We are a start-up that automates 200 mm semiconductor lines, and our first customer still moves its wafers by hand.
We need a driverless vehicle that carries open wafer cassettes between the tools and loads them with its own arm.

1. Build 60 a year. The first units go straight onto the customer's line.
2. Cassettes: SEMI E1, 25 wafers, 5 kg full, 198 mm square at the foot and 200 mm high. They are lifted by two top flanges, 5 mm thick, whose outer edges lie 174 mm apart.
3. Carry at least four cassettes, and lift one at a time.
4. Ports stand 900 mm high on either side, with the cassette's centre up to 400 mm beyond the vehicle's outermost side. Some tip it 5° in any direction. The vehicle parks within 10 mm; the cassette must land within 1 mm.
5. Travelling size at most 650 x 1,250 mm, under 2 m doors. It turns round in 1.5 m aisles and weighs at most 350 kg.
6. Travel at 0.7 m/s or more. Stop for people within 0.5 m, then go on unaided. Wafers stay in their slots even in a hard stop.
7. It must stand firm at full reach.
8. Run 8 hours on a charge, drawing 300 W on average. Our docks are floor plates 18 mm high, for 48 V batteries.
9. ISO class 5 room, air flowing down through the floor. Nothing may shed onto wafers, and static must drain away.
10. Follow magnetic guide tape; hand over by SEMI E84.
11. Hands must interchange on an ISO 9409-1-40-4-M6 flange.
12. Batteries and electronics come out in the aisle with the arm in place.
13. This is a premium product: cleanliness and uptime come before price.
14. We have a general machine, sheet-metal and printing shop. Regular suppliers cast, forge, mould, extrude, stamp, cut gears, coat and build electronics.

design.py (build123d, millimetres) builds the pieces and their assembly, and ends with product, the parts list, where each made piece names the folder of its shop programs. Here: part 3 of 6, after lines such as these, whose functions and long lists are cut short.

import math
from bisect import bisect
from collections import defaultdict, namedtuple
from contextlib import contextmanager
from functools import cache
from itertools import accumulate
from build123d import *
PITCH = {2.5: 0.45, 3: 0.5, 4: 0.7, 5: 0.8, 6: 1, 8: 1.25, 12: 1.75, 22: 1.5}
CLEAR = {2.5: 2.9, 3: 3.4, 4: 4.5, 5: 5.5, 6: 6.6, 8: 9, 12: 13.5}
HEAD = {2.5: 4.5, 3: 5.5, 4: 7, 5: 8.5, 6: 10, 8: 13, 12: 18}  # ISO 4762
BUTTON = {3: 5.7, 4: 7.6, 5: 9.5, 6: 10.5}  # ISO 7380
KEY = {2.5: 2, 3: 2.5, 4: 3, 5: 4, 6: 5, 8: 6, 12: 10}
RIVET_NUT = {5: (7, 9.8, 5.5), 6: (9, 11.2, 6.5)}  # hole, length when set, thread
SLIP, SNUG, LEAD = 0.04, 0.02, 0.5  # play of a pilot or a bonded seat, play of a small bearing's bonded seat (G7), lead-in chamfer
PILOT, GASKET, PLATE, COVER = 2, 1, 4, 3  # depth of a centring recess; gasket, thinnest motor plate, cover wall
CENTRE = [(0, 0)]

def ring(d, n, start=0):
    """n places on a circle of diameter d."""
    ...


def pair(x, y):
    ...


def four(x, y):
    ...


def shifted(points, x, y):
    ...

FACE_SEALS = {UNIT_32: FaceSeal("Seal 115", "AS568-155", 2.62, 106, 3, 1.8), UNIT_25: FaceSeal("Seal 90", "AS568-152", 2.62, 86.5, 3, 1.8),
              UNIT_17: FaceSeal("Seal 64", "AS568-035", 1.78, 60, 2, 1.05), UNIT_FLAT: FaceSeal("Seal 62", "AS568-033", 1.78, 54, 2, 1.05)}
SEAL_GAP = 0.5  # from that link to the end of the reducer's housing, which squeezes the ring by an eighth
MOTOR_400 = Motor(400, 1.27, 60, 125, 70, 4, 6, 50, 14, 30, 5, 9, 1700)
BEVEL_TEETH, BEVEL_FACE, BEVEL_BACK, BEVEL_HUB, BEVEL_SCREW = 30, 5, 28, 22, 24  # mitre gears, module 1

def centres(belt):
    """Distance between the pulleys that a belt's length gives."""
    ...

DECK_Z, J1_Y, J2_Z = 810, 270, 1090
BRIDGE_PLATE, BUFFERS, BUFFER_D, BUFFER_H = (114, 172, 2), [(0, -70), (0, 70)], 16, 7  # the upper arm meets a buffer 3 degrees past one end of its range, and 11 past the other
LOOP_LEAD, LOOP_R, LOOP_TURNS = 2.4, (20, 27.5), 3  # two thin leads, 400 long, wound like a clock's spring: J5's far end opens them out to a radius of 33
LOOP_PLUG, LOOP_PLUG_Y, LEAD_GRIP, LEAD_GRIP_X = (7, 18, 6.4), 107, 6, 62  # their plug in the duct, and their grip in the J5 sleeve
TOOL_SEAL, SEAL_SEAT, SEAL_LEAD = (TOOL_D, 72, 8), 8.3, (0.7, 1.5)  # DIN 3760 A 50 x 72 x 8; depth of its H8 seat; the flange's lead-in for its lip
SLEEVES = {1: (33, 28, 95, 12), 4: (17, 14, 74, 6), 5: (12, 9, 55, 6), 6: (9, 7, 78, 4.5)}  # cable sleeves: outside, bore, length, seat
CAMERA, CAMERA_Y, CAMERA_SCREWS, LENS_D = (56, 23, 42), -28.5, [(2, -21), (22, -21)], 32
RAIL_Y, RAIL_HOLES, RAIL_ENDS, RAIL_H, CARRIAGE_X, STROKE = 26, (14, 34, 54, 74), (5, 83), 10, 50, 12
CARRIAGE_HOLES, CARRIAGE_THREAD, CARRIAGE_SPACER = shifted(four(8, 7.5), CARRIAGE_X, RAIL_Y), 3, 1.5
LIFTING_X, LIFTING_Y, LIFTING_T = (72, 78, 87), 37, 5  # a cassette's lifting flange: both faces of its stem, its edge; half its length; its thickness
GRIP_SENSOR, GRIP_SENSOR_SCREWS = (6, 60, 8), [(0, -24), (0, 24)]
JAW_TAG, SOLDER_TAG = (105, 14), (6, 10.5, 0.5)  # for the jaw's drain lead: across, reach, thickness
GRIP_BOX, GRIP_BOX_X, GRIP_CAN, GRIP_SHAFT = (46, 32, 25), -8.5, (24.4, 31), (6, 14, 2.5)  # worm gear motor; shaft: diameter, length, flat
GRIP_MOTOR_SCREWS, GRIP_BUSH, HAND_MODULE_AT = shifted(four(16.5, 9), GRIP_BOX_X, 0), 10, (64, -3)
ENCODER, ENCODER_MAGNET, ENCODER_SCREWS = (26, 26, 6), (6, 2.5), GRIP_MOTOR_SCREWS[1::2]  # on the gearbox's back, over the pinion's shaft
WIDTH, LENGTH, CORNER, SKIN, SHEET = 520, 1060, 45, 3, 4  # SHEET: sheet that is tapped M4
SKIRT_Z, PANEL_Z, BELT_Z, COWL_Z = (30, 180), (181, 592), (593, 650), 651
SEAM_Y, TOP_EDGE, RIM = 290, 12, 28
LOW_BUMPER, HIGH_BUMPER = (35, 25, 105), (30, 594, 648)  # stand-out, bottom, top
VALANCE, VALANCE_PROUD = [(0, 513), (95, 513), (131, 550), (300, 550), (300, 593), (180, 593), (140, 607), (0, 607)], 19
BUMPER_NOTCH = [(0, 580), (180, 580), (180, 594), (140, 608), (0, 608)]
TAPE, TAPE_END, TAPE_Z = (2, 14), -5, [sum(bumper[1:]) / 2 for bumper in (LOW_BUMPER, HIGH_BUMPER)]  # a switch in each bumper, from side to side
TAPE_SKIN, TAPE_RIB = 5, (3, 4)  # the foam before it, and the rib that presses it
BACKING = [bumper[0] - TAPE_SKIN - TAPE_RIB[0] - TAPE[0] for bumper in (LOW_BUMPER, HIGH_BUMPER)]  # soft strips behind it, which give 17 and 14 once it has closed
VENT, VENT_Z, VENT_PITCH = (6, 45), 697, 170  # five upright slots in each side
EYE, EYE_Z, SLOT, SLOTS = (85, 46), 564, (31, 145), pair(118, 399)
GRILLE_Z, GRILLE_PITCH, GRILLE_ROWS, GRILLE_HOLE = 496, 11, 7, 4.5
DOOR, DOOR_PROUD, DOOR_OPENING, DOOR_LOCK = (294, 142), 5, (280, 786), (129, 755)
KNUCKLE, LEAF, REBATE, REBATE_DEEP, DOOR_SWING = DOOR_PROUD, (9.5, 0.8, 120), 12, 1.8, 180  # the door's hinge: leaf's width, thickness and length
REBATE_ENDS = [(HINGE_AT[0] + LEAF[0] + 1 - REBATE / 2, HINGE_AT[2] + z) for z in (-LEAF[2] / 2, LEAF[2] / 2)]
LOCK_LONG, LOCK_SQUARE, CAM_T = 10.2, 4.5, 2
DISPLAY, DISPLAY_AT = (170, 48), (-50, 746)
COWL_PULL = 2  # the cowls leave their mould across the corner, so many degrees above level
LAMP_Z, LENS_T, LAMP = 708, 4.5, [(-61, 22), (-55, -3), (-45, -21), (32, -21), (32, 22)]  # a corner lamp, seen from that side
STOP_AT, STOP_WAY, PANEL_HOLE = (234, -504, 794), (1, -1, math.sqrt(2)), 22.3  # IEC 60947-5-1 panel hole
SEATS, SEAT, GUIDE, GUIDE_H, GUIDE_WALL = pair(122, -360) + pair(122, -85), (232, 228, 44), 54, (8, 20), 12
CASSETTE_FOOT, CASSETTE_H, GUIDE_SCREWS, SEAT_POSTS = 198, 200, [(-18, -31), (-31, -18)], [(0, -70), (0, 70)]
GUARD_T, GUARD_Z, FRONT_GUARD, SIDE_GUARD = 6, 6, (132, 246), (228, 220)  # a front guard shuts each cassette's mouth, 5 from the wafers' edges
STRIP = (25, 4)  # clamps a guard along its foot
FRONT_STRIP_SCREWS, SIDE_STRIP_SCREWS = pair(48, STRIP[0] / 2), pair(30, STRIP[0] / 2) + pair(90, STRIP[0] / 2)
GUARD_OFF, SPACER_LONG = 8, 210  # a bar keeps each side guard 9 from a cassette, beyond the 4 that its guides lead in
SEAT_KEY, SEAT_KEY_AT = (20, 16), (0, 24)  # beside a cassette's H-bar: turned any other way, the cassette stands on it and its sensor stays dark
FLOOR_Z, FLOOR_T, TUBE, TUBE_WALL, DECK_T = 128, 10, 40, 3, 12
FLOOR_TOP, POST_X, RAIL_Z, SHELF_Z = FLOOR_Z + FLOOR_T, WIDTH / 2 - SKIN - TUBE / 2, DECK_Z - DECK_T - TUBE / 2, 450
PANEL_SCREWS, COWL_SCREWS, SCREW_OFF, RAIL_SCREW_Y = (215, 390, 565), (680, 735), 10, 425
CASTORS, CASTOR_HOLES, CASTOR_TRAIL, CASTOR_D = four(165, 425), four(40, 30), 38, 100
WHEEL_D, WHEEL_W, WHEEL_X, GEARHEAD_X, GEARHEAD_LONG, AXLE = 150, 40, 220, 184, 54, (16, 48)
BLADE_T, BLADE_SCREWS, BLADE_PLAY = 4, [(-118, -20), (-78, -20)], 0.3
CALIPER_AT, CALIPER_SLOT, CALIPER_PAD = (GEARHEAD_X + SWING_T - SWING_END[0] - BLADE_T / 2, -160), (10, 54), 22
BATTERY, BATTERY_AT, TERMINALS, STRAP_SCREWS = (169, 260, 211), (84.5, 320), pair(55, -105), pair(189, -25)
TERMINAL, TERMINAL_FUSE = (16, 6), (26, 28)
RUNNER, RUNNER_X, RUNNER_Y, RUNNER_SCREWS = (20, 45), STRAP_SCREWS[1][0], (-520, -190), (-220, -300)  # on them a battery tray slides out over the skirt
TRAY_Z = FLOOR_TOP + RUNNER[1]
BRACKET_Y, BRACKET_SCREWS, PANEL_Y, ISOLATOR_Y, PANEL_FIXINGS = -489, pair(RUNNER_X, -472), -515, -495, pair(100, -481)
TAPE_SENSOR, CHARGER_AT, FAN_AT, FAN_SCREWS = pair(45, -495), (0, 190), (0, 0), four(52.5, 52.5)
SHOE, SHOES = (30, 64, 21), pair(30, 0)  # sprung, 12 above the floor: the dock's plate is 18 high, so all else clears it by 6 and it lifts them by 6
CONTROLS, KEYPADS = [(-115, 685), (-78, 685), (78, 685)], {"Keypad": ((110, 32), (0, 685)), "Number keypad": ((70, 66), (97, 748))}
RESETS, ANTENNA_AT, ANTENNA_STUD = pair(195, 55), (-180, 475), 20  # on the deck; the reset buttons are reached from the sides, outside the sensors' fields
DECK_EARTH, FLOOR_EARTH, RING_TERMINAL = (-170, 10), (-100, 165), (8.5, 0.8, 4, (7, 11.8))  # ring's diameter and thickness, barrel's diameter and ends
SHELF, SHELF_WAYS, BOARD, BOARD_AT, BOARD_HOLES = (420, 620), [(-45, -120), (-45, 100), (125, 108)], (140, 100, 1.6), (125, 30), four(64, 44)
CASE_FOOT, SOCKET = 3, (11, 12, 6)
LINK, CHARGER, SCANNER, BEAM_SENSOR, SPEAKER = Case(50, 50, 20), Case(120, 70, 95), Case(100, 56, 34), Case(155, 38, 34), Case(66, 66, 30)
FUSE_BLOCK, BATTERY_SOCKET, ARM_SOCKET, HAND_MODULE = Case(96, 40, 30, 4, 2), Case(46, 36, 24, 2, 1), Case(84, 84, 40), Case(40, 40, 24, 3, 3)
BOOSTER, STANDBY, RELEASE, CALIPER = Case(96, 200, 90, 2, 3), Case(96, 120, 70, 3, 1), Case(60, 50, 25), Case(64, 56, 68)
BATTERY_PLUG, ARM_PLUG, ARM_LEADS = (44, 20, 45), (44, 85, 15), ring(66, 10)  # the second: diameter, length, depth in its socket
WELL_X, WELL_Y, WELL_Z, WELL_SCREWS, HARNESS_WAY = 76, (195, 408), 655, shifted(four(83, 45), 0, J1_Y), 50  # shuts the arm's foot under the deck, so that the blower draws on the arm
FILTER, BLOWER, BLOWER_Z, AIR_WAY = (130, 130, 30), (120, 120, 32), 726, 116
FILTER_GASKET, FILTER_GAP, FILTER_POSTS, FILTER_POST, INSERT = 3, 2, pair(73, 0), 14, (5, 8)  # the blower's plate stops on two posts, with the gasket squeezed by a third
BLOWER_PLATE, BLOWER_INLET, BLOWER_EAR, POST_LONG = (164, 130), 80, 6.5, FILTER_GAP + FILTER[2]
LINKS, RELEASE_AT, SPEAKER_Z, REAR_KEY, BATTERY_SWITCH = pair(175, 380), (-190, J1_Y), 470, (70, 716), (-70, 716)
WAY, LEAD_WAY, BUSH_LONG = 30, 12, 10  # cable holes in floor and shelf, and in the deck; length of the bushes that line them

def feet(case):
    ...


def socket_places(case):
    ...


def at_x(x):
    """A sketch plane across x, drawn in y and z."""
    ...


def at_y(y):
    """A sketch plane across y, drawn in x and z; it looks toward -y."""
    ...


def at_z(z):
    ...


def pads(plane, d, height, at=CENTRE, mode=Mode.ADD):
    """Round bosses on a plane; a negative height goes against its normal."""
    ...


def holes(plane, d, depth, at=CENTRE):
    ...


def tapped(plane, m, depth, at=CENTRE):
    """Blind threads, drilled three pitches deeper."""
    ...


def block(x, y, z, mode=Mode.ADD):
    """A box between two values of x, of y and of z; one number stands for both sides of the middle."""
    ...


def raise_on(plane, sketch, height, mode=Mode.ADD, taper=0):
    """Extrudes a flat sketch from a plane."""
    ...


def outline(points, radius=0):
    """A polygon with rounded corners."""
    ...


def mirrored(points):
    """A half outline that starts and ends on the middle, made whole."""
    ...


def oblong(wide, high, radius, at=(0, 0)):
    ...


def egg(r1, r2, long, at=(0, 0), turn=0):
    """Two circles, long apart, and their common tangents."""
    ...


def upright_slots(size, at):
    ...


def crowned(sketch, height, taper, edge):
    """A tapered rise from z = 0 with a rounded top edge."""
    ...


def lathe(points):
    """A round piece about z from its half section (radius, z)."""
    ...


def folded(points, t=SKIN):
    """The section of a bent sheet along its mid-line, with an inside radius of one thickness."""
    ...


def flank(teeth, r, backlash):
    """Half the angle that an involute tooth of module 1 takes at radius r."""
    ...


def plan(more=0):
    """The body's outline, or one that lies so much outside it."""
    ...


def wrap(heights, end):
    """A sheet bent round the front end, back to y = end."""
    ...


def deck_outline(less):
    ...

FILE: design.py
def make_io_board():
    """Reads the seats' sensors and the warning fields, and switches the lamps and the fan; it has no safety task."""
    with BuildPart() as board:
        raise_on(at_z(0), oblong(*BOARD[:2], 0), BOARD[2])
        holes(at_z(0), 3.2, BOARD[2], BOARD_HOLES)
    return board.part


BRACKET_THREADS = shifted(feet(SCANNER), 0, EYE_Z) + shifted(feet(SPEAKER), 0, SPEAKER_Z) + [(x, z + u) for x, z in SLOTS for u, _ in feet(BEAM_SENSOR)]


def make_sensor_bracket():
    """Stands on the battery runners, so that it comes straight out between skirt and bumper rail."""
    y, front, half = BRACKET_Y - SHEET / 2, at_y(BRACKET_Y), RUNNER_X + RUNNER[0] / 2
    with BuildPart() as bracket:
        raise_on(at_x(-half), folded([(y, PANEL_Z[1] - 3), (y, TRAY_Z + SHEET / 2), (y + 30, TRAY_Z + SHEET / 2)], SHEET), 2 * half)
        for way in (1, -1):
            raise_on(front, outline([(way * half, TRAY_Z + 30), (way * 145, TRAY_Z + 100), (way * 145, PANEL_Z[1]), (way * half, PANEL_Z[1])]), SHEET, Mode.SUBTRACT)
        holes(at_z(TRAY_Z), CLEAR[6], SHEET, BRACKET_SCREWS)
        holes(front, 4, SHEET, BRACKET_THREADS)
        raise_on(front, oblong(160, 170, 20, (0, 325)), SHEET, Mode.SUBTRACT)
    return bracket.part


def hanging_panel(face):
    y, top = face + SKIN / 2, DECK_Z - DECK_T - SKIN / 2
    with BuildPart() as panel:
        raise_on(at_x(-155), folded([(y, COWL_Z + 4), (y, top), (PANEL_FIXINGS[0][1] + 14, top)]), 310)
        holes(at_z(top - SKIN), 3, 2 * SKIN, PANEL_FIXINGS)
    return panel.part


DISPLAY_SCREWS = shifted(four(DISPLAY[0] / 2 + 8, DISPLAY[1] / 2 + 2), *DISPLAY_AT)


def make_control_panel():
    front = at_y(PANEL_Y)
    with BuildPart() as panel:
        add(hanging_panel(PANEL_Y))
        raise_on(front, oblong(DISPLAY[0] + 1, DISPLAY[1] + 1, 1, DISPLAY_AT), -SKIN, Mode.SUBTRACT)
        holes(front, 3, -SKIN, DISPLAY_SCREWS)
        holes(front, PANEL_HOLE, -SKIN, CONTROLS)
        holes(front, 10, -SKIN, [at for _, at in KEYPADS.values()])
    return panel.part


def make_isolator_panel():
    with BuildPart() as panel:
        add(hanging_panel(ISOLATOR_Y))
        holes(at_y(ISOLATOR_Y), PANEL_HOLE, -SKIN, [REAR_KEY, BATTERY_SWITCH])
    return panel.part


# ================================================================ the body's outside
def make_end_panel():
    front = at_y(-LENGTH / 2)
    grille = [(GRILLE_PITCH * k, GRILLE_Z - GRILLE_PITCH * row) for row in range(GRILLE_ROWS) for k in range(row + 1 - GRILLE_ROWS, GRILLE_ROWS - row)]
    with BuildPart() as panel:
        add(wrap(PANEL_Z, -SEAM_Y - 0.5))
        for size, at in ((EYE, (0, EYE_Z)), (SLOT, SLOTS[0]), (SLOT, SLOTS[1])):
            raise_on(front, oblong(*size, 2, at), -SKIN, Mode.SUBTRACT)
        holes(front, GRILLE_HOLE, -SKIN, grille)
        holes(at_x(-WIDTH / 2), CLEAR[5], WIDTH, [(-SEAM_Y - SCREW_OFF, z) for z in PANEL_SCREWS])
    return panel.part


SIDE_SCREWS = [p for z in PANEL_SCREWS for p in pair(SEAM_Y - SCREW_OFF, z)]
UPPER_SCREWS = [p for z in COWL_SCREWS for p in pair(SEAM_Y - SCREW_OFF, z)] + [(0, RAIL_Z)]
CORNER_SCREWS = [(-SEAM_Y - SCREW_OFF, z) for z in COWL_SCREWS] + [(-RAIL_SCREW_Y, RAIL_Z)]


def make_side_panel():
    with BuildPart() as panel:
        block((WIDTH / 2 - SKIN, WIDTH / 2), SEAM_Y - 0.5, PANEL_Z)
        holes(at_x(WIDTH / 2), CLEAR[5], -SKIN, SIDE_SCREWS)
    return panel.part


def hood(less, low=COWL_Z):
    """The upper housing as one solid: rounded on top, with a facet at the front right corner."""
    with BuildPart() as part:
        raise_on(at_z(low - less), plan(-less), DECK_Z - low)
        fillet(part.faces().sort_by(Axis.Z)[-1].edges(), TOP_EDGE - less)
        split(bisect_by=Plane(STOP_AT, z_dir=STOP_WAY).offset(-less), keep=Keep.BOTTOM)
    return part.part


@cache
def hood_shell():
    with BuildPart() as part:
        add(hood(0))
        add(hood(SKIN), mode=Mode.SUBTRACT)
        raise_on(at_z(DECK_Z), deck_outline(0), -TOP_EDGE, Mode.SUBTRACT)
    return part.part


def make_upper_side_panel():
    with BuildPart() as panel:
        add(hood_shell())
        block((0, WIDTH), SEAM_Y - 0.5, DECK_Z + 1, Mode.INTERSECT)
        holes(at_x(WIDTH / 2), CLEAR[5], -SKIN, UPPER_SCREWS)
        raise_on(at_x(WIDTH / 2), upright_slots(VENT, [(k * VENT_PITCH, VENT_Z) for k in (-1, 0, 1)]), -SKIN, Mode.SUBTRACT)
    return panel.part


CORNER_FACE = Plane((WIDTH / 2 - CORNER, CORNER - LENGTH / 2, LAMP_Z), x_dir=(1, 1, 0), z_dir=(1, -1, math.sqrt(2) * math.tan(math.radians(COWL_PULL))))


def lamp_window(more):
    """The room of a corner lamp's lens; it narrows outward."""
    with BuildSketch() as shape:
        add(outline(LAMP, 5))
        offset(amount=more + 1)
    with BuildPart() as part:
        raise_on(CORNER_FACE.offset(-20), shape.sketch, 2 * CORNER, taper=1)
    return part.part


@cache
def cowl_moulding():
    with BuildPart() as cowl:
        add(hood_shell())
        block((0.5, WIDTH), (-LENGTH, -SEAM_Y - 0.5), DECK_Z + 1, Mode.INTERSECT)
        block(DOOR_OPENING[0] / 2, LENGTH, DOOR_OPENING[1], Mode.SUBTRACT)
        add(lamp_window(0), mode=Mode.SUBTRACT)
        vent = at_x(WIDTH / 2).location * upright_slots(VENT, [(-2 * VENT_PITCH, VENT_Z)])
        extrude(vent, amount=2 * SKIN, dir=-CORNER_FACE.z_dir, mode=Mode.SUBTRACT)  # it slants along the mould's pull
    return cowl.part


def make_right_cowl():
    with BuildPart() as cowl:
        add(cowl_moulding())
        holes(Plane(STOP_AT, z_dir=STOP_WAY), PANEL_HOLE, -SKIN - 1)
        holes(at_x(WIDTH / 2), CLEAR[5], -SKIN, CORNER_SCREWS)
    return cowl.part


def make_left_cowl():
    with BuildPart() as cowl:
        add(make_right_cowl())
        mirror(about=Plane.YZ, mode=Mode.REPLACE)
    return cowl.part


LAMP_AT = (200, LAMP_Z)


def behind_lens():
    with BuildPart() as room:
        raise_on(at_z(PANEL_Z[1]), plan(-LENS_T), DECK_Z - PANEL_Z[1])
    return room.part


def make_right_lens():
    """Flush in the cowl and bonded to it by a flange; the lamp is stuck to its back."""
    with BuildPart() as flange:
        raise_on(at_z(COWL_Z), plan(-SKIN), 100)
        add(lamp_window(4), mode=Mode.INTERSECT)
    with BuildPart() as lens:
        raise_on(at_z(COWL_Z), plan(), 100)
        add(lamp_window(-0.3), mode=Mode.INTERSECT)
        add(flange.part)
        add(behind_lens(), mode=Mode.SUBTRACT)
    return lens.part


def make_left_lens():
    with BuildPart() as lens:
        add(make_right_lens())
        mirror(about=Plane.YZ, mode=Mode.REPLACE)
    return lens.part


def make_rear_door():
    """Lies on the cowls, with a rebate for its hinge at the left and its lock at the right."""
    y, (wide, high) = -LENGTH / 2, DOOR
    with BuildPart() as door:
        raise_on(at_y(y), oblong(wide, high, 2, (0, COWL_Z + high / 2)), DOOR_PROUD)
        raise_on(at_y(y), egg(REBATE / 2, REBATE / 2, LEAF[2], REBATE_ENDS[0], 90), REBATE_DEEP, Mode.SUBTRACT)
        holes(at_y(y), 12.3, DOOR_PROUD, [DOOR_LOCK])
    return door.part


def make_front_door():
    with BuildPart() as door:
        add(make_rear_door())
        raise_on(at_y(PANEL_Y), oblong(DISPLAY[0] + 1, DISPLAY[1] + 1, 1, DISPLAY_AT), 30, Mode.SUBTRACT)
    return door.part


def bumper_ring(proud, low, high, edges):
    """A solid with rounded rims that tapers both ways from its middle height."""
    middle = (low + high) / 2
    with BuildPart() as part:
        add(Pos(0, 0, middle) * crowned(plan(proud), high - middle, 2, edges[1]))
        add(Pos(0, 0, middle) * Rot(180, 0, 0) * crowned(plan(proud), high - middle, 2, edges[0]))
    return part.part


def tape_room(k):
    """The groove in the lower (0) or the upper (1) bumper, with a rib along its floor."""
    (thick, high), (proud, wide), z = TAPE, TAPE_RIB, TAPE_Z[k]
    with BuildPart() as room:
        raise_on(at_z(z - wide / 2), plan(BACKING[k] + thick), wide)
        for way in (1, -1):
            raise_on(at_z(z + way * wide / 2), plan(BACKING[k] + thick + proud), way * (high + 1 - wide) / 2)
    return room.part


def fitted_bumper(solid, k):
    """The front half, cut to the body."""
    with BuildPart() as part:
        add(solid)
        raise_on(at_z(0), plan(), DECK_Z, Mode.SUBTRACT)
        block(WIDTH, (-1, LENGTH), DECK_Z, Mode.SUBTRACT)
        add(tape_room(k), mode=Mode.SUBTRACT)
    return part.part


def make_lower_bumper():
    return fitted_bumper(bumper_ring(*LOW_BUMPER, (6, 14)), 0)

def make_upper_bumper():
    with BuildPart() as bumper:
        add(bumper_ring(*HIGH_BUMPER, (10, 15)))
        raise_on(at_y(-LENGTH / 2), outline(mirrored(BUMPER_NOTCH)), 100, Mode.SUBTRACT)
    return fitted_bumper(bumper.part, 1)


def make_valance():
    """The pad round the obstacle sensor's window. It is bonded to the end panel, and comes off with it from under the bumper."""
    low, high = VALANCE[0][1], VALANCE[-1][1]
    with BuildPart() as valance:
        add(Pos(0, 0, high) * Rot(180, 0, 0) * crowned(plan(VALANCE_PROUD), high - low, 9, 0))
        raise_on(at_y(CORNER - LENGTH / 2), outline(mirrored(VALANCE), 12), 100, Mode.INTERSECT)
        raise_on(at_z(0), plan(), DECK_Z, Mode.SUBTRACT)
        raise_on(at_y(-LENGTH / 2), oblong(*EYE, 2, (0, EYE_Z)), 100, Mode.SUBTRACT)
    return valance.part


# ================================================================ cassette seats
GUIDES = [Rot(0, 0, 90 * k) * Pos(CASSETTE_FOOT / 2 + 0.5, CASSETTE_FOOT / 2 + 0.5, SEAT[2]) for k in range(4)]
GUIDE_THREADS = [tuple((g * Pos(*p)).position)[:2] for g in GUIDES for p in GUIDE_SCREWS]


def make_seat():
    (wide, long, high), top = SEAT, SEAT[2] - SHEET / 2
    x, y, flat = wide / 2 - SHEET / 2, long / 2 - SHEET / 2, 2 * SHEET + 1
    with BuildPart() as tray:
        raise_on(at_y(long / 2 - flat), folded([(-x, 0), (-x, top), (x, top), (x, 0)], SHEET), long - 2 * flat)
        raise_on(at_x(flat - wide / 2), folded([(-y, 0), (-y, top), (y, top), (y, 0)], SHEET), wide - 2 * flat)
        holes(at_z(high), 4, -SHEET, GUIDE_THREADS)
        holes(at_z(high), CLEAR[4], -SHEET, SEAT_POSTS + [SEAT_KEY_AT])
        holes(at_z(high), 12.2, -SHEET)  # presence sensor
        holes(at_x(-wide), 4, 2 * wide, shifted(SIDE_STRIP_SCREWS, 0, GUARD_Z))
        holes(at_y(-long / 2), 4, -SHEET, shifted(FRONT_STRIP_SCREWS, 0, GUARD_Z))
    return tray.part


def make_seat_guide():
    """Takes one corner of a cassette, which lies at the origin; its walls lead it in."""
    (base, high), out, far = GUIDE_H, GUIDE_WALL, GUIDE_WALL - GUIDE
    with BuildPart() as guide:
        raise_on(at_z(0), oblong(GUIDE, GUIDE, 2, ((out + far) / 2, (out + far) / 2)), high)
        nest = oblong(2 * GUIDE, 2 * GUIDE, 6, (-GUIDE, -GUIDE))
        raise_on(at_z(base), nest, high, Mode.SUBTRACT)
        loft([Pos(0, 0, high - 4) * nest, Pos(0, 0, high) * oblong(2 * GUIDE + 8, 2 * GUIDE + 8, 10, (-GUIDE, -GUIDE))], mode=Mode.SUBTRACT)
        holes(at_z(0), CLEAR[4], base, GUIDE_SCREWS)
        holes(at_z(base), 8, -4.5, GUIDE_SCREWS)
    return guide.part


def make_seat_key():
    r, high = SEAT_KEY[0] / 2, SEAT_KEY[1]
    with BuildPart() as key:
        add(lathe([(0, 0), (r, 0), (r, high - 3), (r - 3, high), (0, high)]))
        tapped(at_z(0), 4, 10)
    return key.part


def guard(size, screws):
    with BuildPart() as pane:
        raise_on(at_z(0), oblong(*size, 4, (0, size[1] / 2)), GUARD_T)
        holes(at_z(0), CLEAR[5], GUARD_T, screws)  # wide, so that the pane can grow with heat
    return pane.part


def make_front_guard():
    return guard(FRONT_GUARD, FRONT_STRIP_SCREWS)


def make_side_guard():
    return guard(SIDE_GUARD, SIDE_STRIP_SCREWS)


def strip(long, thick, screws):
    with BuildPart() as bar:
        block(long / 2, (0, STRIP[0]), (0, thick))
        holes(at_z(0), CLEAR[4], thick, screws)
    return bar.part


def make_front_strip():
    return strip(FRONT_GUARD[0], STRIP[1], FRONT_STRIP_SCREWS)


def make_side_strip():
    return strip(SIDE_GUARD[0], STRIP[1], SIDE_STRIP_SCREWS)


def make_guard_spacer():
    return strip(SPACER_LONG, GUARD_OFF, SIDE_STRIP_SCREWS)


# ================================================================ bought parts, to their catalogue sizes
def hexagon(across):
    with BuildSketch() as sketch:
        RegularPolygon(across / 2, 6, major_radius=False)
    return sketch.sketch


def make_screw(m, long):
    """ISO 4762."""
    with BuildPart() as screw:
        pads(at_z(0), m, -long)
        pads(at_z(0), HEAD[m], m)
        raise_on(at_z(m), hexagon(KEY[m]), -0.55 * m, Mode.SUBTRACT)
    return screw.part


def make_button_screw(m, long):
    """ISO 7380."""
    r, high = BUTTON[m] / 2, 0.55 * m
    with BuildPart() as screw:
        add(lathe([(0, -long), (m / 2, -long), (m / 2, 0), (r, 0), (r, 0.15 * high), (0.85 * r, 0.55 * high), (0.45 * r, high), (0, high)]))
        raise_on(at_z(high), hexagon(0.6 * m), -0.6 * high, Mode.SUBTRACT)
    return screw.part


def make_set_screw(m, long):
    """ISO 4026."""
    with BuildPart() as screw:
        pads(at_z(0), m, -long)
        raise_on(at_z(0), hexagon(m / 2), -long / 2, Mode.SUBTRACT)
    return screw.part


def make_ring(bore, outside, high):
    """Washers, shims, bushes and seals."""
    return lathe([(bore / 2, 0), (outside / 2, 0), (outside / 2, high), (bore / 2, high)])


def make_rivet_nut(m):
    """As set, its small countersunk head flush at z = 0; the collar that it throws up behind the wall is left out"""
    d, long, thread = RIVET_NUT[m]
    r, neck = d / 2, m / 2 + 0.3
    return lathe([(neck, 0), (r + LEAD, 0), (r, -LEAD), (r, 0.4 - long), (r - 0.4, -long), (m / 2, -long), (m / 2, thread - long), (neck, thread - long)])


def make_cable_bush(hole, long=BUSH_LONG):
    """Soft, and a little larger than its hole; the flange lies on z = 0."""
    r, bore = hole / 2 + 0.25, hole / 2 - 2
    return lathe([(bore + 1, 2), (r + 2.5, 2), (r + 2.5, 0), (r, 0), (r, 1 - long), (r - 1, -long), (bore, -long), (bore, 1)])


def make_harness_seal():
    """Split, and closed round the harness once the arm's plug has passed; its soft core, which fills the gaps between the cables, is left out"""
    r, bore = HARNESS_WAY / 2 + 0.9, SLEEVES[1][1] / 2 + 1
    return lathe([(bore, 2), (r + 3, 2), (r + 3, 0), (r, 0), (r, -5), (r - 1, -6), (bore, -6)])


def make_face_seal(u):
    """As it is stretched into its groove, whose floor is z = 0."""
    s, lobe = FACE_SEALS[u], [(0.35, 0), (0.5, 0.2), (0.5, 0.38), (0.38, 0.5), (0.2, 0.5)]
    points = [Vector(p).rotate(Axis.Z, 90 * k) * s.cord for k in range(4) for p in lobe]
    return lathe([((s.mean - s.wide + s.cord) / 2 + p.X, s.cord / 2 + p.Y) for p in points])


def make_shaft_seal():
    """Its air side lies on z = 0."""
    d, outside, w = TOOL_SEAL
    case = [(0.93, 0), (1, 0.1), (1, 0.9), (0.93, 1), (0.76, 1), (0.72, 0.95), (0.72, 0.28)]
    lip = [(0.3, 0.28), (0.25, 0.42), (0.3, 0.56), (0.4, 0.62), (0.36, 0.88), (0.3, 0.95), (0.23, 0.95), (0, 0.72), (0.205, 0.28), (0.22, 0)]
    return lathe([(d / 2 + a * (outside - d) / 2, b * w) for a, b in case] + [(d / 2 + a * w, b * w) for a, b in lip])


def make_blanking_plug(hole):
    """Soft; it shuts a hole, and pulls out again."""
    r = hole / 2 + 0.25
    return lathe([(0, 0), (0, 2), (r + 3, 2), (r + 3, 0), (r, 0), (r, -5), (r - 1, -6), (r - 3, -6), (r - 3, 0)])


def make_lead_grip():
    """Soft and split; it holds both leads of the service loop, so that they turn with the wrist."""
    with BuildPart() as grip:
        pads(at_z(0), SLEEVES[5][1] + 0.4, LEAD_GRIP)
        holes(at_z(0), LOOP_LEAD, LEAD_GRIP, pair(LOOP_LEAD / 2 + 0.1, 0))
    return grip.part


def make_insert():
    """Melted into a printed post."""
    d, long = INSERT
    return lathe([(2, -long), (d / 2, -long), (d / 2, 0), (2, 0)])


def make_thumb_screw():
    """DIN 464, M4 x 10."""
    with BuildPart() as screw:
        add(lathe([(0, -10), (2, -10), (2, 0), (4, 0), (4, 6), (7.6, 6), (8, 6.4), (8, 9.1), (7.6, 9.5), (0, 9.5)]))
        holes(at_z(6), 0.8, 3.5, ring(16, 36))
    return screw.part


def make_ring_terminal():
    """M4; the lead leaves along +x."""
    across, thick, barrel, (start, end) = RING_TERMINAL
    with BuildPart() as terminal:
        pads(at_z(0), across, thick)
        block((0, start + 0.6), 0.4 * barrel, (0, thick))
        pads(at_x(start), barrel, end - start, [(0, barrel / 2)])
        holes(at_x(start), barrel - 2 * thick, end - start, [(0, barrel / 2 + 0.1)])
        holes(at_z(0), 4.3, thick)
    return terminal.part


def make_solder_tag():
    """M3; its tongue lies toward -x."""
    across, reach, thick = SOLDER_TAG
    with BuildPart() as tag:
        raise_on(at_z(0), egg(across / 2, across / 4, reach - across / 4, turn=180), thick)
        holes(at_z(0), 3.2, thick)
    return tag.part


def make_dowel(d, long):
    """ISO 2338."""
    r, end = d / 2, d / 10
    return lathe([(0, 0), (r - end, 0), (r, end), (r, long - end), (r - end, long), (0, long)])


def make_standoff(m, long, stud):
    with BuildPart() as post:
        raise_on(at_z(0), hexagon(HEAD[m]), long)
        pads(at_z(0), m, -stud)
        holes(at_z(long), m, -min(long - 2, 12))
    return post.part


def make_reducer_housing(u):
    """z = 0 is the flange's face on the input side."""
    with BuildPart() as case:
        pads(at_z(-u.depth), u.body - SLIP, u.depth + u.out - PILOT - SEAL_GAP)
        chamfer(case.edges().filter_by(GeomType.CIRCLE), 0.3)
        pads(at_z(0), u.od, u.flange)
        holes(at_z(0), CLEAR[u.m], u.flange, ring(u.pcd, u.n))
        holes(at_z(u.flange), u.out_d + 1, u.out)
        holes(at_z(-u.depth), u.shaft + 1, u.depth + u.out)
    return case.part


def make_reducer_output(u):
    with BuildPart() as output:
        pads(at_z(u.flange + 0.3), u.out_d - SLIP, u.out - u.flange - 0.3)
        holes(at_z(u.out), u.out_m, -2 * u.out_m, ring(u.out_pcd, u.out_n))
        holes(at_z(u.out), u.shaft + 5, -PILOT)
        holes(at_z(0), u.shaft + 1, u.out)
    return output.part


def make_reducer_input(u):
    with BuildPart() as shaft:
        pads(at_z(-u.low), u.shaft, u.low + u.out - PILOT - 0.5)
        pads(at_z(-u.low), u.in_d, u.low - u.depth - 0.4)
        holes(at_z(-u.low), u.in_m, input_thread(u), ring(u.in_pcd, 6))
        holes(at_z(-u.low), u.bore, u.low + u.out)
    return shaft.part


def input_thread(u):
    return min(6, u.low - u.depth - 0.4)


def make_motor_case(motor):
    """Flange on z = 0; windings, brake and encoder lie behind it."""
    with BuildPart() as case:
        raise_on(at_z(0), oblong(motor.side, motor.side, 3), -0.8 * motor.long)
        holes(at_z(-motor.ear), HEAD[motor.m] + 2.5, -motor.long, ring(motor.pcd, 4, 45))
        for u, v in ring(motor.pcd, 4, 45):
            block((u, 2 * u), (v, 2 * v), (-motor.long, -motor.ear), Mode.SUBTRACT)
        holes(at_z(0), CLEAR[motor.m], -motor.ear, ring(motor.pcd, 4, 45))
        pads(at_z(0), 0.88 * motor.side, -motor.long)
        pads(at_z(0), motor.pilot, 2.5)
        holes(at_z(2.5), motor.shaft + 0.2, -30)
    return case.part


def keyed(d, long, key, key_top, start):
    with BuildPart() as shaft:
        pads(at_z(-27), d - 0.02, long + 27)
        block((0, key_top), key / 2, (start, long - 1))
    return shaft.part


def make_motor_shaft(motor):
    return keyed(motor.shaft, motor.reach, motor.key, motor.key_top, 8)


def pulley_blank(tooth, teeth, flanged=True):
    """Centred on z = 0, with a groove on +x."""
    r = teeth * tooth.pitch / math.tau - tooth.land
    groove = [(r, -0.34), (r - tooth.deep - 0.1, -0.22), (r - tooth.deep - 0.1, 0.22), (r, 0.34)]
    points = [(q * math.cos(math.tau * (k + f) / teeth), q * math.sin(math.tau * (k + f) / teeth)) for k in range(teeth) for q, f in groove]
    with BuildPart() as pulley:
        raise_on(at_z(-tooth.wide / 2), outline(points), tooth.wide)
        for way in (1, -1) if flanged else ():
            pads(at_z(way * tooth.wide / 2), 2 * r + 4, -way)
    return pulley.part


def make_motor_pulley(tooth, teeth, motor, flanged=False):
    """On a motor it has no flanges, so that the endless belt slides on from the end; the driven pulley guides it."""
    with BuildPart() as pulley:
        add(pulley_blank(tooth, teeth, flanged))
        holes(at_z(-tooth.wide / 2), motor.shaft, tooth.wide)
        block((0, motor.key_top + 0.2), motor.key / 2 + 0.02, tooth.wide, Mode.SUBTRACT)
        holes(at_x(0), tooth.set_m, teeth * tooth.pitch / math.tau)
    return pulley.part


def make_reducer_pulley(belt, u):
    half = belt.tooth.wide / 2
    with BuildPart() as pulley:
        add(pulley_blank(belt.tooth, belt.driven))
        holes(at_z(-half), u.bore, 2 * half)
        holes(at_z(-half), u.in_d + SLIP, PILOT)
        holes(at_z(-half), CLEAR[u.in_m], 2 * half, ring(u.in_pcd, 6))
        holes(at_z(half), HEAD[u.in_m] + 0.5, -belt.tooth.sink, ring(u.in_pcd, 6))
    return pulley.part


def make_belt(belt, turn=0):
    """Round the driven pulley at the origin, turned by so many degrees, and the motor's on +x."""
    tooth, c = belt.tooth, centres(belt)
    r1, r2 = (n * tooth.pitch / math.tau for n in (belt.driven, belt.driver))
    a = math.asin((r1 - r2) / c)
    run, wrap1, wrap2 = c * math.cos(a), r1 * (math.pi + 2 * a), r2 * (math.pi - 2 * a)

    def point(s, h):  # s along the pitch line from the far side of the driven pulley, h outside it
        s = (s + wrap1 / 2) % (belt.teeth * tooth.pitch)
        for x, r, start, wrap in ((0, r1, math.pi / 2 - a, wrap1), (c, r2, a - math.pi / 2, wrap2)):
            if s < wrap + run:
                t, straight = start + min(s, wrap) / r, max(s - wrap, 0)
                return x + (r + h) * math.cos(t) - straight * math.sin(t), (r + h) * math.sin(t) + straight * math.cos(t)
            s -= wrap + run

    form = [(-0.3, 0), (-0.18, tooth.deep), (0.18, tooth.deep), (0.3, 0)]
    inside = [point((k + f) * tooth.pitch + math.radians(turn) * r1, -tooth.land - h) for k in range(belt.teeth) for f, h in form]
    with BuildPart() as loop:
        raise_on(at_z(-tooth.belt / 2), egg(r1 + tooth.back, r2 + tooth.back, c), tooth.belt)
        raise_on(at_z(-tooth.belt / 2), outline(inside), tooth.belt, Mode.SUBTRACT)
    return loop.part


def make_bevel_gear(bore):
    """Mitre gear; the cone's tip is the origin, the hub lies on +z, a tooth and the set screw on +x."""
    r, cone, s = BEVEL_TEETH / 2, BEVEL_TEETH / math.sqrt(2), math.sqrt(0.5)
    toe, heights = 1 - BEVEL_FACE / cone, (-1.5, -0.6, 0, 0.5, 0.95)
    side = [(h, (cone + h) * flank(2 * cone, cone + h, 0.2)) for h in heights]
    heel = [Vector(r + h * s, -w, r - h * s) for h, w in side] + [Vector(r + h * s, w, r - h * s) for h, w in side[::-1]]
    tooth = Solid.make_loft([Wire.make_polygon([p * f for p in heel]) for f in (0.995, toe + 0.005)], ruled=True)
    root = (r - 1.25 * s, r + 1.25 * s)
    with BuildPart() as gear:
        add(lathe([(bore / 2, 15), (root[0] * toe - 2.5, 15), (root[0] * toe, root[1] * toe), root, (BEVEL_HUB / 2, root[1] + root[0] - BEVEL_HUB / 2), (BEVEL_HUB / 2, BEVEL_BACK), (bore / 2, BEVEL_BACK)]))
        add([tooth.rotate(Axis.Z, 360 * k / BEVEL_TEETH) for k in range(BEVEL_TEETH)])
        holes(at_x(0), 3, BEVEL_HUB, [(0, BEVEL_SCREW)])
    return gear.part


def make_outer_ring(b):
    return make_ring((b.bore + b.od) / 2 + 0.1, b.od, b.wide)


def make_inner_ring(b):
    return make_ring(b.bore, (b.bore + b.od) / 2 - 0.1, b.wide)


def make_buffer():
    r = BUFFER_D / 2
    return lathe([(0, -6), (2, -6), (2, 0), (r, 0), (r, BUFFER_H - 2), (r - 2, BUFFER_H), (0, BUFFER_H)])


def make_grip_motor():
    """The gearbox's face lies on z = 0, and its motor toward -x."""
    (long, wide, high), (d, can) = GRIP_BOX, GRIP_CAN
    with BuildPart() as motor:
        raise_on(at_z(0), oblong(long, wide, 3, (GRIP_BOX_X, 0)), -high)
        pads(at_x(GRIP_BOX_X - long / 2), d, -can, [(0, -high / 2)])
        pads(at_z(0), GRIP_BUSH, 0.8)
        holes(at_z(0), 3, -5, GRIP_MOTOR_SCREWS)
        holes(at_z(-high), 3, 5, ENCODER_SCREWS)
        holes(at_z(-high), GRIP_SHAFT[0] + 0.1, 2 * high)
    return motor.part


def make_grip_shaft():
    d, long, flat = GRIP_SHAFT
    with BuildPart() as shaft:
        pads(at_z(-GRIP_BOX[2]), d - 0.02, long + GRIP_BOX[2])
        block((flat, d), d, (long - 11, long), Mode.SUBTRACT)
    return shaft.part


def make_grip_encoder():
    with BuildPart() as encoder:
        add(make_slab(*ENCODER))
        holes(at_z(0), ENCODER_MAGNET[0] + 2, ENCODER_MAGNET[1] + 1)
        holes(at_z(0), CLEAR[3], ENCODER[2], ENCODER_SCREWS)
    return encoder.part


def make_encoder_magnet():
    with BuildPart() as magnet:
        pads(at_z(0), *ENCODER_MAGNET)
    return magnet.part


def make_rail():
    """Miniature size 9; it hangs under z = 0."""
    with BuildPart() as rail:
        block(RAIL_ENDS, (RAIL_Y - 4.5, RAIL_Y + 4.5), (-6.5, 0))
        for way in (1, -1):
            block(200, (RAIL_Y + way * 3.7, RAIL_Y + way * 5), (-5, -3.5), Mode.SUBTRACT)
        holes(at_z(0), 3.5, -7, [(x, RAIL_Y) for x in RAIL_HOLES])
        holes(at_z(-3), 6, -4, [(x, RAIL_Y) for x in RAIL_HOLES])
    return rail.part


def make_carriage():
    with BuildPart() as carriage:
        block((CARRIAGE_X - 20, CARRIAGE_X + 20), (RAIL_Y - 10, RAIL_Y + 10), (-RAIL_H, -2))
        block(200, (RAIL_Y - 3.75, RAIL_Y + 3.75), (-6.55, 0), Mode.SUBTRACT)
        for z in ((-6.55, -4.95), (-3.55, 0)):
            block(200, (RAIL_Y - 4.55, RAIL_Y + 4.55), z, Mode.SUBTRACT)
        holes(at_z(-RAIL_H), 3, CARRIAGE_THREAD, CARRIAGE_HOLES)
    return carriage.part


def make_camera():
    wide, deep, high = CAMERA
    with BuildPart() as camera:
        block(wide / 2, (CAMERA_Y - deep / 2, CAMERA_Y + deep / 2), (0, high))
        block(wide / 2, (-RAIL_Y - 3, -RAIL_Y + 3), 1, Mode.SUBTRACT)  # it stands on two feet
        holes(at_z(0), 3, 6, CAMERA_SCREWS)
    return camera.part


def make_camera_lens():
    r = LENS_D / 2
    return lathe([(0, 0), (r, 0), (r, 14), (r - 2, 14), (r - 3, 12), (0, 12)])


def make_slab(long, wide, high):
    with BuildPart() as slab:
        block(long / 2, wide / 2, (0, high))
    return slab.part


def make_grip_sensor():
    with BuildPart() as sensor:
        add(make_slab(*GRIP_SENSOR))
        holes(at_z(0), 3, 5, GRIP_SENSOR_SCREWS)
    return sensor.part


def make_case(case, nose=None):
    """A housed unit on z = 0, with two feet, and sockets or a window (long, wide, high) on top."""
    with BuildPart() as unit:
        raise_on(at_z(0), oblong(case.long, case.wide, 2), case.high)
        block(case.long / 2 + 12, min(case.wide / 5, 12), (0, CASE_FOOT))
        holes(at_z(0), CLEAR[4], CASE_FOOT, feet(case))
        for spot in socket_places(case):
            raise_on(at_z(case.high), oblong(*SOCKET[:2], 0, spot), -SOCKET[2], Mode.SUBTRACT)
        if nose:
            raise_on(at_z(case.high), oblong(nose[0] - 1, nose[1] - 1, 2), nose[2])
    return unit.part


def make_caliper():
    """Drawn open, as the vehicle travels; springs shut its floating pads on the blade."""
    (wide, deep), high = CALIPER_SLOT, CALIPER.high
    with BuildPart() as caliper:
        add(make_case(CALIPER))
        block(wide / 2, CALIPER.wide, (high - deep, high), Mode.SUBTRACT)
        for way in (1, -1):
            pads(at_x(way * (BLADE_T / 2 + BLADE_PLAY)), CALIPER_PAD, way * wide / 2, [(0, high - CALIPER_PAD / 2 - 2)])
    return caliper.part


def make_antenna():
    return lathe([(0, -ANTENNA_STUD), (6, -ANTENNA_STUD), (6, 0), (14, 0), (14, 8), (10, 12), (9, 62), (6, 66), (0, 66)])


def make_battery():
    with BuildPart() as battery:
        add(make_slab(*BATTERY))
        chamfer(battery.faces().sort_by(Axis.Z)[-1].edges(), 3)
        pads(at_z(BATTERY[2]), *TERMINAL, TERMINALS)
        holes(at_z(BATTERY[2] + TERMINAL[1]), 6, -12, TERMINALS)
    return battery.part


def make_terminal_boot():
    r, high = TERMINAL[0] / 2, TERMINAL[1]
    return lathe([(r - 0.2, 0), (r + 3, 0), (r + 3, high + 4), (6, high + 8), (4.2, high + 8), (4.2, high + 0.5), (r - 0.2, high + 0.5)])


def make_terminal_fuse():
    """Screwed onto a battery's post, which its skirt covers; z = 0 lies on the post."""
    (r, high), (post, down) = (TERMINAL_FUSE[0] / 2, TERMINAL_FUSE[1]), (TERMINAL[0] / 2 + 0.5, TERMINAL[1] - 0.5)
    return lathe([(0, -10), (3, -10), (3, 0), (post, 0), (post, -down), (r, -down), (r, high - down - 2), (r - 2, high - down), (0, high - down)])


def make_battery_plug():
    """z = 0 lies on its socket's side."""
    wide, high, long = BATTERY_PLUG
    with BuildPart() as plug:
        raise_on(at_z(0), oblong(wide, high, 3), long)
        raise_on(at_z(0), oblong(wide - 8, high - 6, 2), -12)
    return plug.part


def make_battery_socket():
    wide, high, _ = BATTERY_PLUG
    with BuildPart() as socket:
        add(make_case(BATTERY_SOCKET))
        raise_on(at_y(-BATTERY_SOCKET.wide / 2), oblong(wide - 7.6, high - 5.6, 2, (0, high / 2)), -12.5, Mode.SUBTRACT)
    return socket.part


def make_battery_switch():
    """Goes in from behind its panel, whose face is z = 0; its key comes out to lock it off."""
    with BuildPart() as switch:
        raise_on(at_z(-SKIN), oblong(50, 50, 6), -56)
        pads(at_z(-SKIN), 22, SKIN + 12)
        raise_on(at_z(12), oblong(20, 6, 2), 16)
    return switch.part


def make_arm_socket():
    d, _, deep = ARM_PLUG
    with BuildPart() as socket:
        add(make_case(ARM_SOCKET))
        holes(at_z(ARM_SOCKET.high), d + 0.4, -deep)
        block((d / 2 - 1, d / 2 + 2.2), 2.2, (ARM_SOCKET.high - deep, ARM_SOCKET.high), Mode.SUBTRACT)  # keyway
        holes(at_z(ARM_SOCKET.high), 10, -SOCKET[2], ARM_LEADS)
    return socket.part


def make_arm_plug():
    d, long, deep = ARM_PLUG
    with BuildPart() as plug:
        add(lathe([(0, 0), (d / 2 - 1, 0), (d / 2, 1), (d / 2, long - 15), (d / 2 - 5, long), (0, long)]))
        block((0, d / 2 + 2), 2, (1, deep))
    return plug.part


def make_release_switch():
    """An axis selector, and a button in a guard ring that must be held."""
    with BuildPart() as station:
        add(make_case(RELEASE))
        pads(at_z(RELEASE.high), 22, 8, pair(15, 0))
        holes(at_z(RELEASE.high + 8), 18, -4, [(15, 0)])
        block((-24, -6), 2, (RELEASE.high + 8, RELEASE.high + 14))
    return station.part


def make_charging_shoe():
    """Bevelled at both ends, to ride up onto the dock's plate; z = 0 lies on the head."""
    wide, long, high = SHOE
    with BuildPart() as shoe:
        raise_on(at_x(-wide / 2), outline([(-long / 2, 0), (long / 2, 0), (long / 2, high - 10), (long / 2 - 18, high), (18 - long / 2, high), (-long / 2, high - 10)]), wide)
    return shoe.part


def band(inside, outside):
    """A strip as it lies round one end of the vehicle and along both sides, between two distances from the body; its middle is z = 0."""
    high = TAPE[1]
    with BuildPart() as part:
        raise_on(at_z(-high / 2), plan(outside), high)
        raise_on(at_z(-high / 2), plan(inside), high, Mode.SUBTRACT)
        block(WIDTH, (TAPE_END, LENGTH), high, Mode.SUBTRACT)
    return part.part


def make_tape_switch(k):
    return band(BACKING[k], BACKING[k] + TAPE[0])


def make_backing_strip(k):
    with BuildPart() as foam:
        add(band(0, BACKING[k]))
        holes(at_y(-LENGTH / 2), 6, BACKING[k])  # the switch's lead
    return foam.part


def make_filter():
    with BuildPart() as box:
        add(make_slab(*FILTER))
        holes(at_z(FILTER[2]), AIR_WAY, -4)
    return box.part


def make_filter_gasket():
    with BuildPart() as foam:
        add(make_slab(FILTER[0], FILTER[1], FILTER_GASKET))
        holes(at_z(0), AIR_WAY, FILTER_GASKET)
    return foam.part


def make_blower():
    """It draws through its face on z = 0, and blows out toward -y."""
    long, wide, high = BLOWER
    with BuildPart() as blower:
        raise_on(at_z(0), oblong(long, wide, 6), high)
        holes(at_z(0), BLOWER_INLET, high - 3)
        block((0, 40), (-wide, 0), (3, high - 3), Mode.SUBTRACT)
        pads(at_z(4), 40, high - 6)
        holes(at_z(0), CLEAR[4], high, FAN_SCREWS)
        holes(at_z(BLOWER_EAR), HEAD[4] + 3, high, FAN_SCREWS)
    return blower.part


def make_fan():
    with BuildPart() as fan:
        raise_on(at_z(0), oblong(120, 120, 6), 25)
        holes(at_z(0), AIR_WAY, 25)
        holes(at_z(0), CLEAR[4], 25, FAN_SCREWS)
        pads(at_z(1), 42, 24)
        block(59, 2, (22, 25))
        block(2, 59, (22, 25))
        with Locations(*[Rot(0, 0, 360 * k / 7) * Pos(36, 0, 11) * Rot(35, 0, 0) for k in range(7)]):
            Box(38, 24, 1.5)
    return fan.part


def make_fan_guard():
    with BuildPart() as guard:
        for d in range(118, 20, -14):
            add(make_ring(d - 3, d, 1.5))
        with Locations(Rot(0, 0, 45) * Pos(0, 0, 0.75), Rot(0, 0, -45) * Pos(0, 0, 0.75)):
            Box(145, 3, 1.5)
        pads(at_z(0), 9, 1.5, FAN_SCREWS)
        holes(at_z(0), CLEAR[4], 1.5, FAN_SCREWS)
    return guard.part


def make_tape_sensor():
    with BuildPart() as bar:
        add(make_slab(130, 24, 20))
        holes(at_z(0), CLEAR[4], 20, pair(TAPE_SENSOR[1][0], 0))
    return bar.part


def make_castor_plate():
    with BuildPart() as plate:
        raise_on(at_z(0), oblong(100, 85, 8), -3)
        holes(at_z(0), CLEAR[8], -3, CASTOR_HOLES)
        pads(at_z(-3), 64, -9)
        pads(at_z(-12), 14, -3.4)
        pads(at_z(-15.4), 22, -3)
    return plate.part


def make_castor_fork():
    z = CASTOR_D / 2 - FLOOR_Z
    with BuildPart() as fork:
        pads(at_z(-12.1), 64, -3.2)
        for x in (-24.5, 22):
            raise_on(at_x(x), outline([(-20, -15.3), (20, -15.3), (CASTOR_TRAIL + 14, z), (CASTOR_TRAIL + 6, z - 12), (CASTOR_TRAIL - 12, z - 10)]), 2.5)
        pads(at_x(-29), 10, 58, [(CASTOR_TRAIL, z)])
        holes(at_z(0), 14.2, -16)
    return fork.part


def make_castor_wheel():
    r = CASTOR_D / 2
    return lathe([(5.05, -21.8), (14, -21.8), (14, -10), (r - 12, -10), (r - 12, -16), (r - 3, -16), (r, -12), (r, 12), (r - 3, 16), (r - 12, 16), (r - 12, 10), (14, 10), (14, 21.8), (5.05, 21.8)])


def make_wheel_motor():
    """A 400 W servo motor with its planetary gearhead; the output face lies on z = 0."""
    motor = MOTOR_400
    with BuildPart() as unit:
        raise_on(at_z(0), oblong(62, 62, 5), -GEARHEAD_LONG)
        raise_on(at_z(0), oblong(motor.side, motor.side, 9), -GEARHEAD_LONG - 0.8 * motor.long)
        pads(at_z(0), 0.88 * motor.side, -GEARHEAD_LONG - motor.long)
        pads(at_z(0), motor.pilot - SLIP, 6)
        holes(at_z(0), 5, -10, ring(motor.pcd, 4, 45))
        holes(at_z(6), AXLE[0] + 0.2, -33.2)
    return unit.part


def make_wheel_shaft():
    with BuildPart() as shaft:
        add(keyed(*AXLE, 5, 10, 20))
        pads(at_z(7), 22, WHEEL_X - GEARHEAD_X - WHEEL_W / 2 - 5)
        holes(at_z(AXLE[1]), 6, -14)
    return shaft.part


def make_drive_wheel():
    """Its hub lies between the shaft's collar and the end washer; z = 0 is the gearhead's face."""
    r, a, b = WHEEL_D / 2, WHEEL_X - GEARHEAD_X - WHEEL_W / 2, WHEEL_X - GEARHEAD_X + WHEEL_W / 2
    with BuildPart() as wheel:
        add(lathe([(AXLE[0] / 2, a + 2), (18, a + 2), (20, a + 14), (r - 20, a + 14), (r - 18, a), (r - 3, a), (r, a + 3), (r, b - 3), (r - 3, b), (r - 18, b), (r - 20, b - 14), (20, b - 14), (18, AXLE[1] + 0.5), (AXLE[0] / 2, AXLE[1] + 0.5)]))
        block((0, 10.2), 2.52, 100, Mode.SUBTRACT)
    return wheel.part


def make_stop_button():
    return lathe([(0, -47), (10.5, -47), (10.5, -13), (11, -13), (11, 0), (14.5, 0), (14.5, 8), (9, 8), (9, 12), (20, 12), (20, 19), (16, 23), (0, 25)])


def make_panel_switch(thread=13):
    return lathe([(0, -40), (10.5, -40), (10.5, -thread), (11, -thread), (11, 0), (14.5, 0), (14.5, 2.5), (11, 2.5), (11, 3.5), (0, 3.5)])


def make_hinge_leaf(way):
    """About z; the fixed leaf has three knuckles and the pin, the other has two and is cranked to lie beside it."""
    (wide, thick, long), r = LEAF, KNUCKLE / 2
    side = (r, r - thick) if way > 0 else (r - REBATE_DEEP, r - REBATE_DEEP + thick)
    with BuildPart() as leaf:
        block((r + 0.2, wide), side, long / 2)
        for k in range(way < 0, 5, 2):
            z = (long * (k / 5 - 0.5) + 0.1, long * (k / 5 - 0.3) - 0.1)
            pads(at_z(z[0]), KNUCKLE, z[1] - z[0])
            block((0, wide), side, z)
        if way > 0:
            pads(at_z(-long / 2), 2.5, long)
        else:
            holes(at_z(-long / 2), 2.6, long)
    return leaf.part


def make_lock_body():
    """z = 0 on the door's face."""
    return lathe([(4, 1.5), (6.5, 1.5), (7, 1), (7, 0), (6, 0), (6, 0.1 - LOCK_LONG), (4, 0.1 - LOCK_LONG)])


def make_lock_plug():
    end = -LOCK_LONG - CAM_T + 0.1
    with BuildPart() as plug:
        pads(at_z(1.5), 7.9, -LOCK_LONG - 1.5)
        block(LOCK_SQUARE / 2, LOCK_SQUARE / 2, (end, 0))
        block(0.6, 2.5, (-3, 2), Mode.SUBTRACT)  # keyway
        holes(at_z(end), 3, 7)
    return plug.part


def make_lock_cam():
    """Its cranked tip rides up behind the cowl's edge on a ramp."""
    tip = -DOOR_PROUD - SKIN
    with BuildPart() as cam:
        block((-6, 18), 5, (-LOCK_LONG - CAM_T, -LOCK_LONG))
        raise_on(at_x(11.5), outline([(-5, -LOCK_LONG), (5, -LOCK_LONG), (5, tip - 1), (2, tip), (-2, tip), (-5, tip - 1)]), 6.5)
        block(LOCK_SQUARE / 2 + 0.02, LOCK_SQUARE / 2 + 0.02, 20, Mode.SUBTRACT)
    return cam.part


def make_presence_sensor():
    return lathe([(0, -30), (6, -30), (6, 0), (8, 0), (8, 3), (0, 3)])


def make_keypad(name):
    return make_slab(*KEYPADS[name][0], 1.5)

def make_display():
    """Its board lies behind the panel, z = 0; the glass comes forward to the door."""
    with BuildPart() as display:
        raise_on(at_z(0), oblong(DISPLAY[0] + 26, DISPLAY[1] + 14, 2), -4)
        raise_on(at_z(0), oblong(*DISPLAY, 1), PANEL_Y + SKIN + LENGTH / 2 + 3)
        holes(at_z(0), CLEAR[3], -4, shifted(DISPLAY_SCREWS, -DISPLAY_AT[0], -DISPLAY_AT[1]))
    return display.part


def make_cassette():
    """Open carrier for 25 wafers of 200 mm, standing on its H-bar end (SEMI E1); it opens toward +y."""
    half, top = CASSETTE_FOOT / 2, CASSETTE_H - 18
    wall = [(52, -half), (60, -half), (108, -20), (108, half - 6), (115, half - 6), (115, half + 2), (101, half + 2), (101, -17)]
    with BuildPart() as cassette:
        raise_on(at_z(0), oblong(CASSETTE_FOOT, CASSETTE_FOOT, 7), 13)
        raise_on(at_z(0), oblong(150, 110, 6, (0, -half + 35)), 13, Mode.SUBTRACT)
        raise_on(at_z(0), oblong(150, 60, 6, (0, half - 15)), 13, Mode.SUBTRACT)
        for way in (1, -1):
            raise_on(at_z(13), outline([(way * x, y) for x, y in wall]), top - 13)
            block((way * 90, way * 108), (-20, half), (13, 17))
            block((way * LIFTING_X[0], way * LIFTING_X[1]), LIFTING_Y, (top, CASSETTE_H))  # lifting flanges
            block((way * LIFTING_X[0], way * LIFTING_X[2]), LIFTING_Y, (CASSETTE_H - LIFTING_T, CASSETTE_H))
        raise_on(at_z(top), outline(mirrored([(0, -half), (60, -half), (108, -20), (108, half), (0, half)])), 4)
    return cassette.part


# ================================================================ the assembly sheet: what goes where, on which body, in which order
PIECES, PLACES, BODIES, STEPS, JOINS = {}, defaultdict(list), defaultdict(list), [[]], []
JOINTS, COUPLES, DRIVES, SPRINGS, STOPS, WHEELS, CABLES = [], [], [], [], [], [], []
HERE, FLIP, ROUND = Location(), Rot(180, 0, 0), Rot(0, 0, 180)
WHITE, BODY_WHITE, BLUE, GREY = "#e9eaec paint", "#dcdbd3 paint", "#4a62b0 paint", "#858b95 plastic"


def point(frame, x=0, y=0, z=0):
    return [round(v, 4) for v in (frame * Pos(x, y, z)).position]


def way(frame, x=0, y=0, z=1):
    return [round(v, 6) for v in (frame * Pos(x, y, z)).position - frame.position]


def made(material, finish, *names, **more):
    for name in names:
        PIECES[name] = {"folder": name.lower().replace(" ", "_"), "material": material, "finish": finish, **more}


def bought(name, what, material, finish, grams, **more):
    PIECES[name] = {"bought": what, "material": material, "finish": finish, "grams": grams, **more}
    return name


def threads(m, at, z0, z1, male=False, pitch=None):
    return [{"male": male, "d": m, "pitch": pitch or PITCH[m], "from": [u, v, z0], "to": [u, v, z1]} for u, v in at]


def copy(piece, body, place):
    PLACES[piece].append(place)
    BODIES[body].append(f"{piece}-{len(PLACES[piece])}")
    return BODIES[body][-1]


def step(names, direction, travel=80):
    STEPS[-1].append({"put": names, "from": direction, "travel": travel} if STEPS[-1] else {"put": names})


def put(piece, body, place, direction=None, travel=80, join=None):
    """One copy; it comes along its own z unless a direction is given. join: (copy, kind)."""
    name = copy(piece, body, place)
    step([name], direction or way(place), travel)
    if join:
        JOINS.append([name, *join])
    return name


def then(move, first=None):
    """The last step's way goes on round a corner."""
    last = STEPS[-1][-1]
    direction, travel = Vector(last.pop("from")).normalized(), last.pop("travel")
    last["path"] = [list(direction * (first or travel)), move]


def screws(m, long, body, frame, at=CENTRE, kind="Screw"):
    """Screws whose heads bear on a frame's z = 0. Cap screws are plated, class 12.9; on the arm and the wheels they get threadlocker."""
    name = f"{kind} M{m}x{long}"
    PIECES[name] = {"bought": {"Screw": "ISO4762", "Button screw": "ISO7380", "Set screw": "ISO4026"}[kind] + f" M{m}x{long}", "finish": "steel" if kind == "Screw" else "stainless steel"}
    names = [copy(name, body, frame * Pos(u, v)) for u, v in at]
    step(names, way(frame), long + 3)
    return names


def buttons(m, long, body, frame, at):
    return screws(m, long, body, frame, at, "Button screw")


def set_screw(m, long, body, frame, tip):
    """On a frame's +x, its tip so far from the axis."""
    screws(m, long, body, frame * Pos(tip + long, 0, 0) * Rot(0, 90, 0), kind="Set screw")
